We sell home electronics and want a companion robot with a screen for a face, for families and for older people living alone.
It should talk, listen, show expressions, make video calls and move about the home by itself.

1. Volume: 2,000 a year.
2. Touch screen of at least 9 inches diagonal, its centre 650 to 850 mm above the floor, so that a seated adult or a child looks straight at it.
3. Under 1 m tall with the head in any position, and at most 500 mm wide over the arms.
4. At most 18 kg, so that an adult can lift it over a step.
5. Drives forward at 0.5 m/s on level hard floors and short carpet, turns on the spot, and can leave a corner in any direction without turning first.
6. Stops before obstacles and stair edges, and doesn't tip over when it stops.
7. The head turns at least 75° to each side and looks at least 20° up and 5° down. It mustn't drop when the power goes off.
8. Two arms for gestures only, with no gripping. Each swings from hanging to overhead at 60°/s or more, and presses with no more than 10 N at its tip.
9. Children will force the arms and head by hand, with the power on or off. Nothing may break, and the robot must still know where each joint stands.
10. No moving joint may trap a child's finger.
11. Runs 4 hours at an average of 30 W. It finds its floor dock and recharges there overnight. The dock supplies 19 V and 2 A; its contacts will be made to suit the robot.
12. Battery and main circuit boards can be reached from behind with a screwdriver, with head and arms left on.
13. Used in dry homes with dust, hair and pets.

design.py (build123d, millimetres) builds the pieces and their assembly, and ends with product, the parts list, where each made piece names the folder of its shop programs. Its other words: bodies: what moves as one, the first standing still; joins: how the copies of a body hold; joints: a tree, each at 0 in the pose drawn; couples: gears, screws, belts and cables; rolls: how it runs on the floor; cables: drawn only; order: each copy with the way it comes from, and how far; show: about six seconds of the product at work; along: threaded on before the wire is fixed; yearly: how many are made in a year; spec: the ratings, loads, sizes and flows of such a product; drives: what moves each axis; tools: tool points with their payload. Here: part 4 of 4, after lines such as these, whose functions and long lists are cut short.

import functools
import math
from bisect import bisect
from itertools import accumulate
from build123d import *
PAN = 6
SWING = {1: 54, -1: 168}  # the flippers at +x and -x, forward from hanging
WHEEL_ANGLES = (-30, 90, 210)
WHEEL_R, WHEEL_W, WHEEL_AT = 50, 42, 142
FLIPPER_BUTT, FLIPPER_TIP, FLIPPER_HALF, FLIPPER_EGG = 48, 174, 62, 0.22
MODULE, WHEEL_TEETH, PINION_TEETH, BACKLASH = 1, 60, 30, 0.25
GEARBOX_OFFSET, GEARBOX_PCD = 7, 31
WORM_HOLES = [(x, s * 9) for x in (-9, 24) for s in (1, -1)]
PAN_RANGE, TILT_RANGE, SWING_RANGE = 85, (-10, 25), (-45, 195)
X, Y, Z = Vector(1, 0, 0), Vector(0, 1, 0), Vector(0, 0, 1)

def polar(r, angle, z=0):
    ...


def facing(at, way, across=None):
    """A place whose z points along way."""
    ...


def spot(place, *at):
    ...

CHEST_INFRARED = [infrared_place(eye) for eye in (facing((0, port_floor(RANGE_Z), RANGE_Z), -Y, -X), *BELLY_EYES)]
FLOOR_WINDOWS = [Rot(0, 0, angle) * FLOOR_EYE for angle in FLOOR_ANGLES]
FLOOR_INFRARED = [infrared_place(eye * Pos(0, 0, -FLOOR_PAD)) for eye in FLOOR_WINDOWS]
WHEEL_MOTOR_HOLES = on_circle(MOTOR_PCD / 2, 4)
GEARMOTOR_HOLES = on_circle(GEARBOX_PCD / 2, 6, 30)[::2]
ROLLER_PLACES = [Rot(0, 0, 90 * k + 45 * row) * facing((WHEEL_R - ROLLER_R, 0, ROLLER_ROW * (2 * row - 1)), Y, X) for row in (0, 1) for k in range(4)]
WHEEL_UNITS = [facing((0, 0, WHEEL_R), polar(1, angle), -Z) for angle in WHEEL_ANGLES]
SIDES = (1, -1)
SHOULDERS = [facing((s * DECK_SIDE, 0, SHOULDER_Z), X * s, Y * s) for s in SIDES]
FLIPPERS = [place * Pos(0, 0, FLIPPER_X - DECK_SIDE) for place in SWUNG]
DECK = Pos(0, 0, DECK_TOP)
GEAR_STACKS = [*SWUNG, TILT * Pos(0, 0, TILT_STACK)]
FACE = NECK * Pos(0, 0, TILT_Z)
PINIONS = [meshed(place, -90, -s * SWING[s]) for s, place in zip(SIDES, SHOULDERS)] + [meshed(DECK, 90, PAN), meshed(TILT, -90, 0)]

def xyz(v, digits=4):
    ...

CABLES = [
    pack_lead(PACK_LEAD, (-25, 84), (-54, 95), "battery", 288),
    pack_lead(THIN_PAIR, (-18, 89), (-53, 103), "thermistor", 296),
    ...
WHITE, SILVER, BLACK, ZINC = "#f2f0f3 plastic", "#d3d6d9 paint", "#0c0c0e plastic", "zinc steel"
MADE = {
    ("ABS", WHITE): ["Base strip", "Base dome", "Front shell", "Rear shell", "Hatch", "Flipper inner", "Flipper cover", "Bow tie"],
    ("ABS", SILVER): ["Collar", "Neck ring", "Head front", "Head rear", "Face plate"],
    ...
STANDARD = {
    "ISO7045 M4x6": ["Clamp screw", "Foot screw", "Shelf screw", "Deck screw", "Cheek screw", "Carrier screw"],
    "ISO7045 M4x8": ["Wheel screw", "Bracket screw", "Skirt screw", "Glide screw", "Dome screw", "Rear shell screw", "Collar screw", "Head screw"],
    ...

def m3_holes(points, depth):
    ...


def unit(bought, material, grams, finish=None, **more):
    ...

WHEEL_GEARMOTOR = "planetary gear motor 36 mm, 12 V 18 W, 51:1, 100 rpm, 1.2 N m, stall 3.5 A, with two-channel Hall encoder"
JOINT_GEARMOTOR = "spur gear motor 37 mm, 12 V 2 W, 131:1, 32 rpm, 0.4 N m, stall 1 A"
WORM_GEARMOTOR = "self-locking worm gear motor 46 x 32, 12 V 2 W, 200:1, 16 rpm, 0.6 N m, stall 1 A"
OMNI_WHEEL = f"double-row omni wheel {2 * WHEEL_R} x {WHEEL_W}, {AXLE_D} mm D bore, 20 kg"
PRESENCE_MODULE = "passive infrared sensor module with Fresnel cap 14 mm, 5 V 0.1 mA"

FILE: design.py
UNITS = {
    "Wheel motor": unit(WHEEL_GEARMOTOR, "steel", 350, threads=m3_holes(WHEEL_MOTOR_HOLES, 7)),
    "Wheel motor shaft": unit(WHEEL_GEARMOTOR, "steel", 4),
    "Joint motor": unit(JOINT_GEARMOTOR, "steel", 175, threads=m3_holes([(x, y - GEARBOX_OFFSET) for x, y in GEARMOTOR_HOLES], 6)),
    "Joint motor shaft": unit(JOINT_GEARMOTOR, "steel", 4),
    "Tilt motor": unit(WORM_GEARMOTOR, "steel", 155, threads=m3_holes(WORM_HOLES, 6)),
    "Tilt motor shaft": unit(WORM_GEARMOTOR, "steel", 4),
    "Omni wheel": unit(OMNI_WHEEL, "PA6-GF30", 180, "#1b1b1d plastic"),
    "Omni roller": unit(OMNI_WHEEL, "rubber", 13, "black rubber"),
    "Tilt bearing inner": unit("flanged ball bearing F6801ZZ 12 x 21 x 5", "steel", 2.4),
    "Tilt bearing outer": unit("flanged ball bearing F6801ZZ 12 x 21 x 5", "steel", 4.5),
    "Wheel washer": unit("washer ISO 7093 M4", "steel", 0.8, ZINC),
    "Cheek washer": unit("washer ISO 7093 M4", "steel", 0.8, ZINC),
    "Post circlip": unit("circlip DIN 471 25 x 1.2", "spring steel", 1.9, "blackened steel", flexible=True),
    "Tilt clip": unit("circlip DIN 471 12 x 1", "spring steel", 0.5, "blackened steel", flexible=True),
    "Wave washer": unit("wave spring washer 12.3 x 17.5 x 0.2, free height 0.9", "spring steel", 0.2, "blackened steel", flexible=True),
    "Tolerance ring": unit("torque-limiting tolerance ring 12 x 6, slips at 0.9 N m", "stainless spring steel 301", 0.4, "steel", flexible=True),
    "Pinion retainer": unit("push-in retaining ring for a 12 mm bore, 6.6 x 0.25", "spring steel", 0.12, "blackened steel", flexible=True),
    "Grommet": unit("push-in rubber grommet 14 x 18 x 4", "rubber", 1.2, "black rubber"),
    "Battery": unit("lithium-ion battery pack 4S4P 14.4 V 10.4 Ah with protection circuit and thermistor", "PVC", 820, "blue plastic"),
    "Display": unit("10.1 inch 1280 x 800 touch display module, 5 V 2.5 W", "glass", 290, "#1c2026 plastic"),
    "Computer": unit("Android computer board 100 x 72 with wireless network, antenna and audio amplifier, 12 V (9 to 15) 6 W", "FR4", 85, "green plastic"),
    "Camera": unit("dual-lens USB camera module 59 x 16, 1080p, with its own USB bridge, 5 V 1 W", "FR4", 6, BLACK),
    "Speaker": unit("loudspeaker 100 mm, 4 ohm 5 W", "steel", 260, "#77737a paint"),
    "Presence sensor": unit(PRESENCE_MODULE, "FR4", 4, "green plastic"),
    "Presence lens": unit(PRESENCE_MODULE, "HDPE", 0.4, "#b9b6bc plastic"),
}

def named(piece, count=1, group=0):
    """The names of the count copies that make up one group of a piece's copies."""
    return [f"{piece}-{group * count + k + 1}" for k in range(count)]


def each(group, *pieces):
    """One copy of each piece, or so many as (piece, count) says."""
    return [name for piece in pieces for name in (named(*piece, group) if isinstance(piece, tuple) else named(piece, 1, group))]


def heading(place, way=Z):
    return xyz(spot(place, *way) - place.position)


def put(copies, way=Z, travel=60):
    return {"put": [copies] if isinstance(copies, str) else copies, "from": xyz(way), "travel": travel}


def hinge(name, on, place, **more):
    return {"name": name, "type": "hinge", "on": on, "moves": name, "at": xyz(place.position), "axis": heading(place), **more}


def bearing(name, number):
    return [f"{name} bearing inner-{number}", f"{name} bearing outer-{number}"]


def wheel_steps(k):
    out, number = polar(1, WHEEL_ANGLES[k]), k + 1
    return [{"group": f"wheel unit {number}", "steps": [
        {"put": [f"Axle housing-{number}"]},
        {"group": f"axle {number}", "steps": [{"put": [f"Axle-{number}"]}, put(bearing("Axle", 2 * k + 1), -out, 20), put(bearing("Axle", 2 * k + 2), out, 50)]},
        put(f"@axle {number}", out, 40), put(f"Axle cover-{number}", out, 45), put(f"Wheel bracket-{number}", -out, 40), put(each(k, "Wheel motor", "Wheel motor shaft"), -out, 50),
        put(named("Axle housing screw", 4, k), out, 50), put(each(k, "Omni wheel", ("Omni roller", 8)), out), put(f"Wheel washer-{number}", out, 10), put(f"Wheel screw-{number}", out, 15)]},
        put(f"@wheel unit {number}", -Z, 80), put(named("Bracket screw", 4, k), -Z)]


def pinion_steps(k):
    out, number = Vector(heading(PINIONS[k])), k + 1
    return [{"group": f"pinion {number}", "steps": [{"put": [f"Slip hub-{number}"]}, put(f"Tolerance ring-{number}", out, 15), put(f"Pinion-{number}", out, 20),
                                                    put(f"Pinion retainer-{number}", -out, 10)]}, put(f"@pinion {number}", out, 30)]


def gear_steps(k, travel):
    place, number = GEAR_STACKS[k], k + 1
    return [*[put(f"{piece}-{number}", heading(place), travel) for piece in ("Joint gear", "Wave washer", "Spring washer")], put(f"Spring clip-{number}", heading(place, -X), 30)]


def ranger_steps(k, travel):
    out, number = Vector(heading((FLOOR_INFRARED + CHEST_INFRARED)[k])), k + 1
    return [{"group": f"ranger {number}", "steps": [{"put": [f"Infrared board-{number}"]}, put(f"Sensor boot-{number}", out, 10)]},
            put(f"@ranger {number}", -out, travel), put(named("Infrared screw", 2, k), -out, travel)]


def shoulder_steps(k):
    out, number = X * SIDES[k], k + 1
    return [{"group": f"shoulder {number}", "steps": [
        {"put": [f"Shoulder housing-{number}"]}, put(bearing("Shoulder", 2 * k + 1), -out, 20), put(bearing("Shoulder", 2 * k + 2), out, 15), put(f"Shoulder shaft-{number}", -out, 120),
        put(f"Angle magnet-{number}", -out, 15), put(f"Angle board-{number}", -out, 15), put(named("Shoulder board screw", 2, k), -out, 15)]},
        {"put": [f"@shoulder {number}"], "path": [xyz(-out * 80), [0, 0, -150]]}, put(named("Housing screw", 4, k), out, 20),
        {"put": each(k, "Joint motor", "Joint motor shaft"), "path": [xyz(-out * 20), [0, 0, -80]]}, put(named("Motor screw", 3, k), out, 20),
        *pinion_steps(k), *gear_steps(k, 90)]


def flipper_steps(k):
    out, number = X * SIDES[k], k + 1
    return [{"group": f"flipper {number}", "steps": [
        {"put": [f"Flipper inner-{number}"]}, put(f"Flipper hub-{number}", -out, 20), put(named("Hub screw", 3, k), out, 20), put(f"Flipper band-{number}", out, 20),
        put(f"Flipper cover-{number}", out, 30), put(named("Flipper screw", 3, k), -out, 30)]},
        put(f"@flipper {number}", out), put(f"Cross screw-{number}", heading(FLIPPERS[k], -X), 90)]


SIDEWAYS, BACK = Vector(heading(FACE, X)), Vector(heading(FACE, Y))
ON_SHELVES = [(["Drive board-1", "Power board-1"], named("Board standoff", 8), named("Board screw", 8)), (["Joint board-1"], named("Board standoff", 4, 2), named("Board screw", 4, 2))]
ORDER = [
    {"put": ["Chassis-1"]}, put(named("Obstacle standoff", 14), -Z, 30), put(named("Grommet", 8), Z, 20),
    *wheel_steps(0), *wheel_steps(1), *wheel_steps(2),
    put("Battery pad-1"), put("Battery-1"), {"group": "clamp", "steps": [{"put": ["Battery clamp-1"]}, put("Battery pad-2", -Z)]}, put("@clamp", Z, 70), put(named("Clamp screw", 4)),
    put(named("Obstacle board", 7)), put(named("Obstacle screw", 14)),
    *[step for k in range(4) for step in ({"group": f"post {k + 1}", "steps": [{"put": [f"Frame post-{k + 1}"]}, put(f"Post nut-{k + 1}", -Z, 20)]}, put(f"@post {k + 1}"))],
    put(named("Foot screw", 8), Z, 480),
    {"group": "skirt", "steps": [{"put": ["Skirt-1"]}, *[step for k, place in enumerate(FLOOR_WINDOWS) for step in (put(f"Floor window-{k + 1}", heading(place), 20), *ranger_steps(k, 70))],
                                 put(named("Charging contact", 2), Z, 70), put(named("Contact screw", 2))]},
    put("@skirt", -Z, 100), put(named("Skirt screw", 6), -Z, 80), put(named("Glide", 3), -Z, 80), put(named("Glide screw", 3), -Z, 80),
    put("Base strip-1", Z, 480), put(named("Obstacle hood", 7), Z, 30), *[put(half, Z, 480) for half in named("Sensor band", 2)], put("Base dome-1", Z, 480), put(named("Dome screw", 6), Z, 480),
    *[step for k, (boards, standoffs, screws) in enumerate(ON_SHELVES) for step in (
        {"group": f"shelf {k + 1}", "steps": [
            {"put": [f"Shelf-{k + 1}"]}, put(named("Shelf nut", 2, 2 * k), -X, 20), put(named("Shelf nut", 2, 2 * k + 1), X, 20), put(named("Shell nut", 2, k), -Y, 20),
            put(standoffs, -Z, 30), put(boards, Z, 30), put(screws, Z, 30)]},
        put(f"@shelf {k + 1}", Y, 320), put(named("Shelf screw", 2, 2 * k), X, 130), put(named("Shelf screw", 2, 2 * k + 1), -X, 130))],
    {"group": "deck", "steps": [
        {"put": ["Deck-1"]}, put(named("Angle standoff", 2) + named("Deck nut", 6), -Z, 140), put(named("Shell nut", 2, 2), -Y, 20), put(named("Stop screw", 2), Z, 30),
        *shoulder_steps(0), *shoulder_steps(1),
        {"group": "pan housing", "steps": [{"put": ["Pan housing-1"]}, put(bearing("Pan", 1), -Z, 20), put(bearing("Pan", 2), Z, 20)]},
        put("@pan housing", -Z, 140), put(named("Housing screw", 4, 2), Z, 30), put(each(2, "Joint motor", "Joint motor shaft"), -Z, 150), put(named("Motor screw", 3, 2), Z, 30),
        *pinion_steps(2), put("Angle magnet-3", Z, 20),
        {"group": "pan post", "steps": [{"put": ["Pan post-1"]}, put("Yoke dowel-1", Z, 15), put("Pan stop-1", -Z, 70), put("Pan gear-1", -Z)]}, put("@pan post", Z, 70), put("Post circlip-1", -Z, 100),
        put("Angle board-3"), put(named("Neck board screw", 2))]},
    put("@deck", Z, 160), put(named("Deck screw", 4), Z, 70),
    {"group": "front shell", "steps": [
        {"put": ["Front shell-1"]}, put(["Range window-1", "Belly window-1"], -Y, 20),
        put(["Presence sensor-1", "Presence lens-1"], Y, 160), put(named("Presence screw", 2), Y, 160), *ranger_steps(6, 160), *ranger_steps(7, 160), *ranger_steps(8, 160),
        put("Speaker gasket-1", Y, 160), put("Speaker-1", Y, 160), put("Speaker box-1", Y, 160), put(named("Speaker screw", 4), Y, 160)]},
    {"put": ["@front shell"], "path": [[0, -6, 2.2], [0, -220, 0]]}, put(named("Front shell screw", 6), Y, 260),
    put("Collar-1", Z, 100), put(named("Collar screw", 4), Z, 80), put("Bow tie-1", -Y, 40), put("Neck ring-1"),
    {"group": "yoke", "steps": [{"put": ["Yoke-1"]}, put(named("Angle standoff", 2, 1), -SIDEWAYS, 30), put(bearing("Tilt", 1), SIDEWAYS, 30)]},
    {"group": "yoke leg", "steps": [{"put": ["Yoke leg-1"]}, put(bearing("Tilt", 2), -SIDEWAYS, 20)]},
    put("@yoke"), put("@yoke leg", Z, 150), put(named("Yoke screw", 4), Z, 160),
    {"put": ["Tilt motor-1", "Tilt motor shaft-1"], "path": [xyz(-SIDEWAYS * 20), xyz(BACK * 140)]}, put(named("Tilt motor screw", 4), SIDEWAYS, 30),
    *pinion_steps(3), put("Angle magnet-4", SIDEWAYS, 20), put("Tilt shaft-1", SIDEWAYS, 130), put("Tilt clip-1", -SIDEWAYS, 50), *gear_steps(2, 45),
    put("Angle board-4", SIDEWAYS, 30), put(named("Neck board screw", 2, 1), SIDEWAYS, 30),
    *[step for k, s in enumerate(SIDES) for step in (
        {"group": f"cheek {k + 1}", "steps": [{"put": [f"Head cheek-{k + 1}"]}, put(named("Cheek nut", 2, k), -BACK, 20)]},
        *[put(copy, SIDEWAYS * s, 30) for copy in (f"@cheek {k + 1}", f"Cheek washer-{k + 1}", f"Cheek screw-{k + 1}")])],
    {"group": "face", "steps": [
        {"put": ["Face plate-1"]}, put(named("Brow window", 4) + ["Lamp lens-1", "Chin window-1"], -BACK, 20),
        {"group": "chin board", "steps": [{"put": ["Chin board-1"]}, put(named("Microphone boot", 2), -BACK, 15)]}, put("@chin board", BACK, 30), put(["Brow board-1", "Camera-1", "Display-1"], BACK, 30),
        put(named("Face board screw", 6), BACK, 30), put("Head front-1", BACK, 30), put("Display pad-1", BACK, 130),
        {"group": "carrier", "steps": [{"put": ["Display carrier-1"]}, put(named("Computer standoff", 4) + named("Carrier nut", 4), -BACK, 20), put("Computer-1", BACK, 20), put(named("Computer screw", 4), BACK, 20)]},
        put("@carrier", BACK, 130), put(named("Face screw", 4), BACK, 130)]},
    {"put": ["@face"], "path": [xyz(-BACK * 20 + Z * 8), xyz(-BACK * 42 + Z * 32), xyz(-BACK * 150)]}, put(named("Carrier screw", 4), BACK, 200),
    {"put": ["Head rear-1"], "path": [xyz(BACK * 3), xyz(BACK * 60 + Z * 38), xyz(BACK * 150)]}, put(named("Head screw", 4), BACK, 80),
    *flipper_steps(0), *flipper_steps(1),
    {"group": "rear shell", "steps": [{"put": ["Rear shell-1"]}, put("Main switch-1", Y, 30)]},
    put("@rear shell", Y, 220), put(named("Rear shell screw", 6), Y), put("Hatch-1", Y, 30), put(named("Hatch screw", 2), Y, 20),
]

ARMS = ("left flipper", "right flipper")
WHEELS = ("left omni wheel", "rear omni wheel", "right omni wheel")
PINION_JOINTS = ("left pinion", "right pinion", "pan pinion", "tilt pinion")
GEARS = ("Joint gear-1", "Joint gear-2", "Pan gear-1", "Joint gear-3")
ROLLERS = [(f"roller {8 * k + j + 1}", WHEELS[k], WHEEL_UNITS[k] * Pos(0, 0, WHEEL_AT) * place) for k in range(3) for j, place in enumerate(ROLLER_PLACES)]

# A pinion is listed with its hub, although it slips round it under an overload
SLIP_PINION, GEAR_STACK = ("Pinion", "Pinion retainer", "Tolerance ring", "Slip hub"), ("Joint gear", "Wave washer", "Spring washer", "Spring clip")
BODIES = {
    "frame": ["Chassis-1"],
    **{name: each(k, "Wheel motor shaft", "Axle", "Omni wheel", "Wheel washer", "Wheel screw", ("Axle bearing inner", 2)) for k, name in enumerate(WHEELS)},
    **{name: [f"Omni roller-{k + 1}"] for k, (name, _, _) in enumerate(ROLLERS)},
    **{name: each(k, "Shoulder shaft", *GEAR_STACK, "Angle magnet", ("Shoulder bearing inner", 2), "Flipper hub", "Flipper inner",
                  "Flipper band", "Flipper cover", "Cross screw", ("Hub screw", 3), ("Flipper screw", 3)) for k, name in enumerate(ARMS)},
    "left pinion": each(0, *SLIP_PINION, "Joint motor shaft"),
    "right pinion": each(1, *SLIP_PINION, "Joint motor shaft"),
    "pan pinion": each(2, *SLIP_PINION, "Joint motor shaft", "Angle magnet"),
    "pan": each(0, "Pan post", "Pan gear", "Pan stop", "Post circlip", ("Pan bearing inner", 2), "Neck ring", "Yoke", "Yoke leg", "Yoke dowel", ("Yoke screw", 4), ("Tilt bearing outer", 2), "Tilt motor",
                ("Tilt motor screw", 4)) + each(1, ("Angle standoff", 2), ("Neck board screw", 2)) + ["Angle board-4"],
    "tilt pinion": each(3, *SLIP_PINION, "Angle magnet") + ["Tilt motor shaft-1"],
    "tilt": each(0, "Tilt shaft", "Tilt clip", ("Tilt bearing inner", 2), ("Head cheek", 2), ("Cheek washer", 2), ("Cheek screw", 2), "Face plate", ("Brow window", 4), "Lamp lens", "Chin window",
                 "Brow board", "Camera", "Chin board", ("Microphone boot", 2), ("Face board screw", 6), "Display", "Display pad", "Head front", "Display carrier", ("Face screw", 4), ("Computer standoff", 4),
                 "Computer", ("Computer screw", 4), ("Carrier screw", 4), "Head rear", ("Head screw", 4), ("Cheek nut", 4), ("Carrier nut", 4)) + each(2, *GEAR_STACK),
}


def joined(how, host, copies):
    return [[copy, host, how] for copy in copies]


JOINS = [
    *joined("press", "Chassis-1", named("Obstacle standoff", 14)),
    *[join for k, (_, standoffs, _) in enumerate(ON_SHELVES) for join in joined("press", f"Shelf-{k + 1}", standoffs)],
    *joined("press", "Deck-1", named("Angle standoff", 2)), *joined("press", "Yoke-1", named("Angle standoff", 2, 1)),
    *joined("press", "Display carrier-1", named("Computer standoff", 4) + named("Carrier nut", 4)),
    *[[f"Post nut-{k + 1}", f"Frame post-{k + 1}", "press"] for k in range(4)], *joined("press", "Deck-1", named("Deck nut", 6) + named("Shell nut", 2, 2)),
    *[join for k in range(2) for join in joined("press", f"Shelf-{k + 1}", named("Shelf nut", 4, k) + named("Shell nut", 2, k)) + joined("press", f"Head cheek-{k + 1}", named("Cheek nut", 2, k))],
    *joined("snap", "Chassis-1", named("Grommet", 8)),
    # Of each bearing one ring is pressed, on the bench and by that ring; the other slides into place
    *[join for host, rings, count in (("Axle", "Axle bearing inner", 3), ("Shoulder housing", "Shoulder bearing outer", 2), ("Pan housing", "Pan bearing outer", 1)) for k in range(count)
      for join in joined("press", f"{host}-{k + 1}", named(rings, 2, k))],
    ["Yoke dowel-1", "Pan post-1", "press"],
    ["Tilt bearing outer-1", "Yoke-1", "glue"], ["Tilt bearing outer-2", "Yoke leg-1", "glue"],  # here and on the slip hubs, a retaining compound that a puller breaks
    *[[f"Slip hub-{k + 1}", motor, "glue"] for k, motor in enumerate(named("Joint motor shaft", 3) + ["Tilt motor shaft-1"])],
    *[join for k in range(4) for join in joined("press", f"Tolerance ring-{k + 1}", each(k, "Slip hub", "Pinion"))],
    *[[f"Pinion retainer-{k + 1}", f"Pinion-{k + 1}", "press"] for k in range(4)],
    *[[f"Angle magnet-{k + 1}", host, "glue"] for k, host in enumerate(named("Shoulder shaft", 2) + named("Pinion", 2, 1))],
    *joined("glue", "Skirt-1", named("Floor window", 6)), *joined("glue", "Front shell-1", ["Range window-1", "Belly window-1", "Speaker gasket-1"]),
    *joined("glue", "Face plate-1", named("Brow window", 4) + ["Lamp lens-1", "Chin window-1"]),
    *[[f"{seal}-{k + 1}", f"{pcb}-{k + 1}", "glue"] for seal, pcb, count in (("Sensor boot", "Infrared board", 9), ("Obstacle hood", "Obstacle board", 7)) for k in range(count)],
    *joined("glue", "Chin board-1", named("Microphone boot", 2)),  # boots and hoods have a self-adhesive foot
    ["Battery pad-1", "Chassis-1", "glue"], *joined("glue", "Battery pad-2", ["Battery clamp-1", "Battery-1"]),  # the pack lifts out with its strap
    ["Display pad-1", "Display-1", "glue"], ["Bow tie-1", "Collar-1", "glue"], ["Main switch-1", "Rear shell-1", "snap"],
]

product = {
    "name": "Screen-face companion robot",
    "yearly": 2000,
    "pieces": {
        **{name: {"folder": name.lower().replace(" ", "_"), "material": material, "finish": finish} for (material, finish), names in MADE.items() for name in names},
        **{name: {"bought": bought} for bought, names in STANDARD.items() for name in names},
        **UNITS,
    },
    "bodies": BODIES,
    "joins": JOINS,
    "joints": [
        *[hinge(name, "frame", place * Pos(0, 0, WHEEL_AT)) for name, place in zip(WHEELS, WHEEL_UNITS)],
        *[hinge(*roller) for roller in ROLLERS],
        *[hinge(name, "frame", facing(place.position, -X), range=[end - SWING[s] for end in SWING_RANGE]) for name, s, place in zip(ARMS, SIDES, SHOULDERS)],
        hinge("pan", "frame", DECK, range=[-PAN_RANGE - PAN, PAN_RANGE - PAN]),
        hinge("tilt", "pan", FACE * facing((0, 0, 0), -X), range=list(TILT_RANGE)),
        *[hinge(name, "frame", facing(place.position, -X)) for name, place in zip(PINION_JOINTS, PINIONS[:2])],
        hinge("pan pinion", "frame", PINIONS[2]),
        hinge("tilt pinion", "pan", facing(PINIONS[3].position, -SIDEWAYS)),
    ],
    "couples": [{"follows": follower, "drive": joint, "ratio": -WHEEL_TEETH / PINION_TEETH, "between": [f"Pinion-{k + 1}", GEARS[k]]}
                for k, (follower, joint) in enumerate(zip(PINION_JOINTS, (*ARMS, "pan", "tilt")))],
    "drives": [  # the peaks are those at the drivers' current limits; a joint that is forced slips at 1.8 N m (1.5 to 2.1)
        *[{"joint": name, "by": each(k, "Wheel motor", "Wheel motor shaft"), "rated": 1.2, "peak": 1.6, "speed": 600} for k, name in enumerate(WHEELS)],
        *[{"joint": name, "by": each(k, "Joint motor", "Joint motor shaft"), "rated": 0.5, "peak": 0.8, "speed": 90} for k, name in enumerate(ARMS)],
        {"joint": "pan", "by": each(2, "Joint motor", "Joint motor shaft"), "rated": 0.6, "peak": 1.3, "speed": 60},
        {"joint": "tilt", "by": ["Tilt motor-1", "Tilt motor shaft-1"], "rated": 1.0, "peak": 1.3, "speed": 40},
    ],
    "tools": [{"on": f"Flipper band-{k + 1}", "at": xyz(spot(place, 0, -FLIPPER_TIP)), "payload_kg": 0} for k, place in enumerate(FLIPPERS)],
    # The base moves any way and turns on the spot; only its straight run forward is given here
    "rolls": {"along": [0, -1, 0], "wheels": [[WHEELS[k], *named("Omni roller", 8, k)] for k in range(3)]},
    "cables": CABLES,
    "order": ORDER,
    "show": [
        {"move": {"roll": 250, "right flipper": -130, "left flipper": -20}, "seconds": 1.6},
        {"light": True, "move": {"pan": 45, "tilt": 18, "left flipper": 110}, "seconds": 1.5},
        {"move": {"pan": -45, "tilt": -6, "left flipper": 0, "right flipper": 0}, "seconds": 1.7},
        {"move": {"roll": 0, "pan": 0, "tilt": 0}, "seconds": 1.4},
    ],
    "spec": {"size": [464, 378, 852], "grams": 15000, "volts": 14.4, "watts": 30, "run_hours": 4},
}
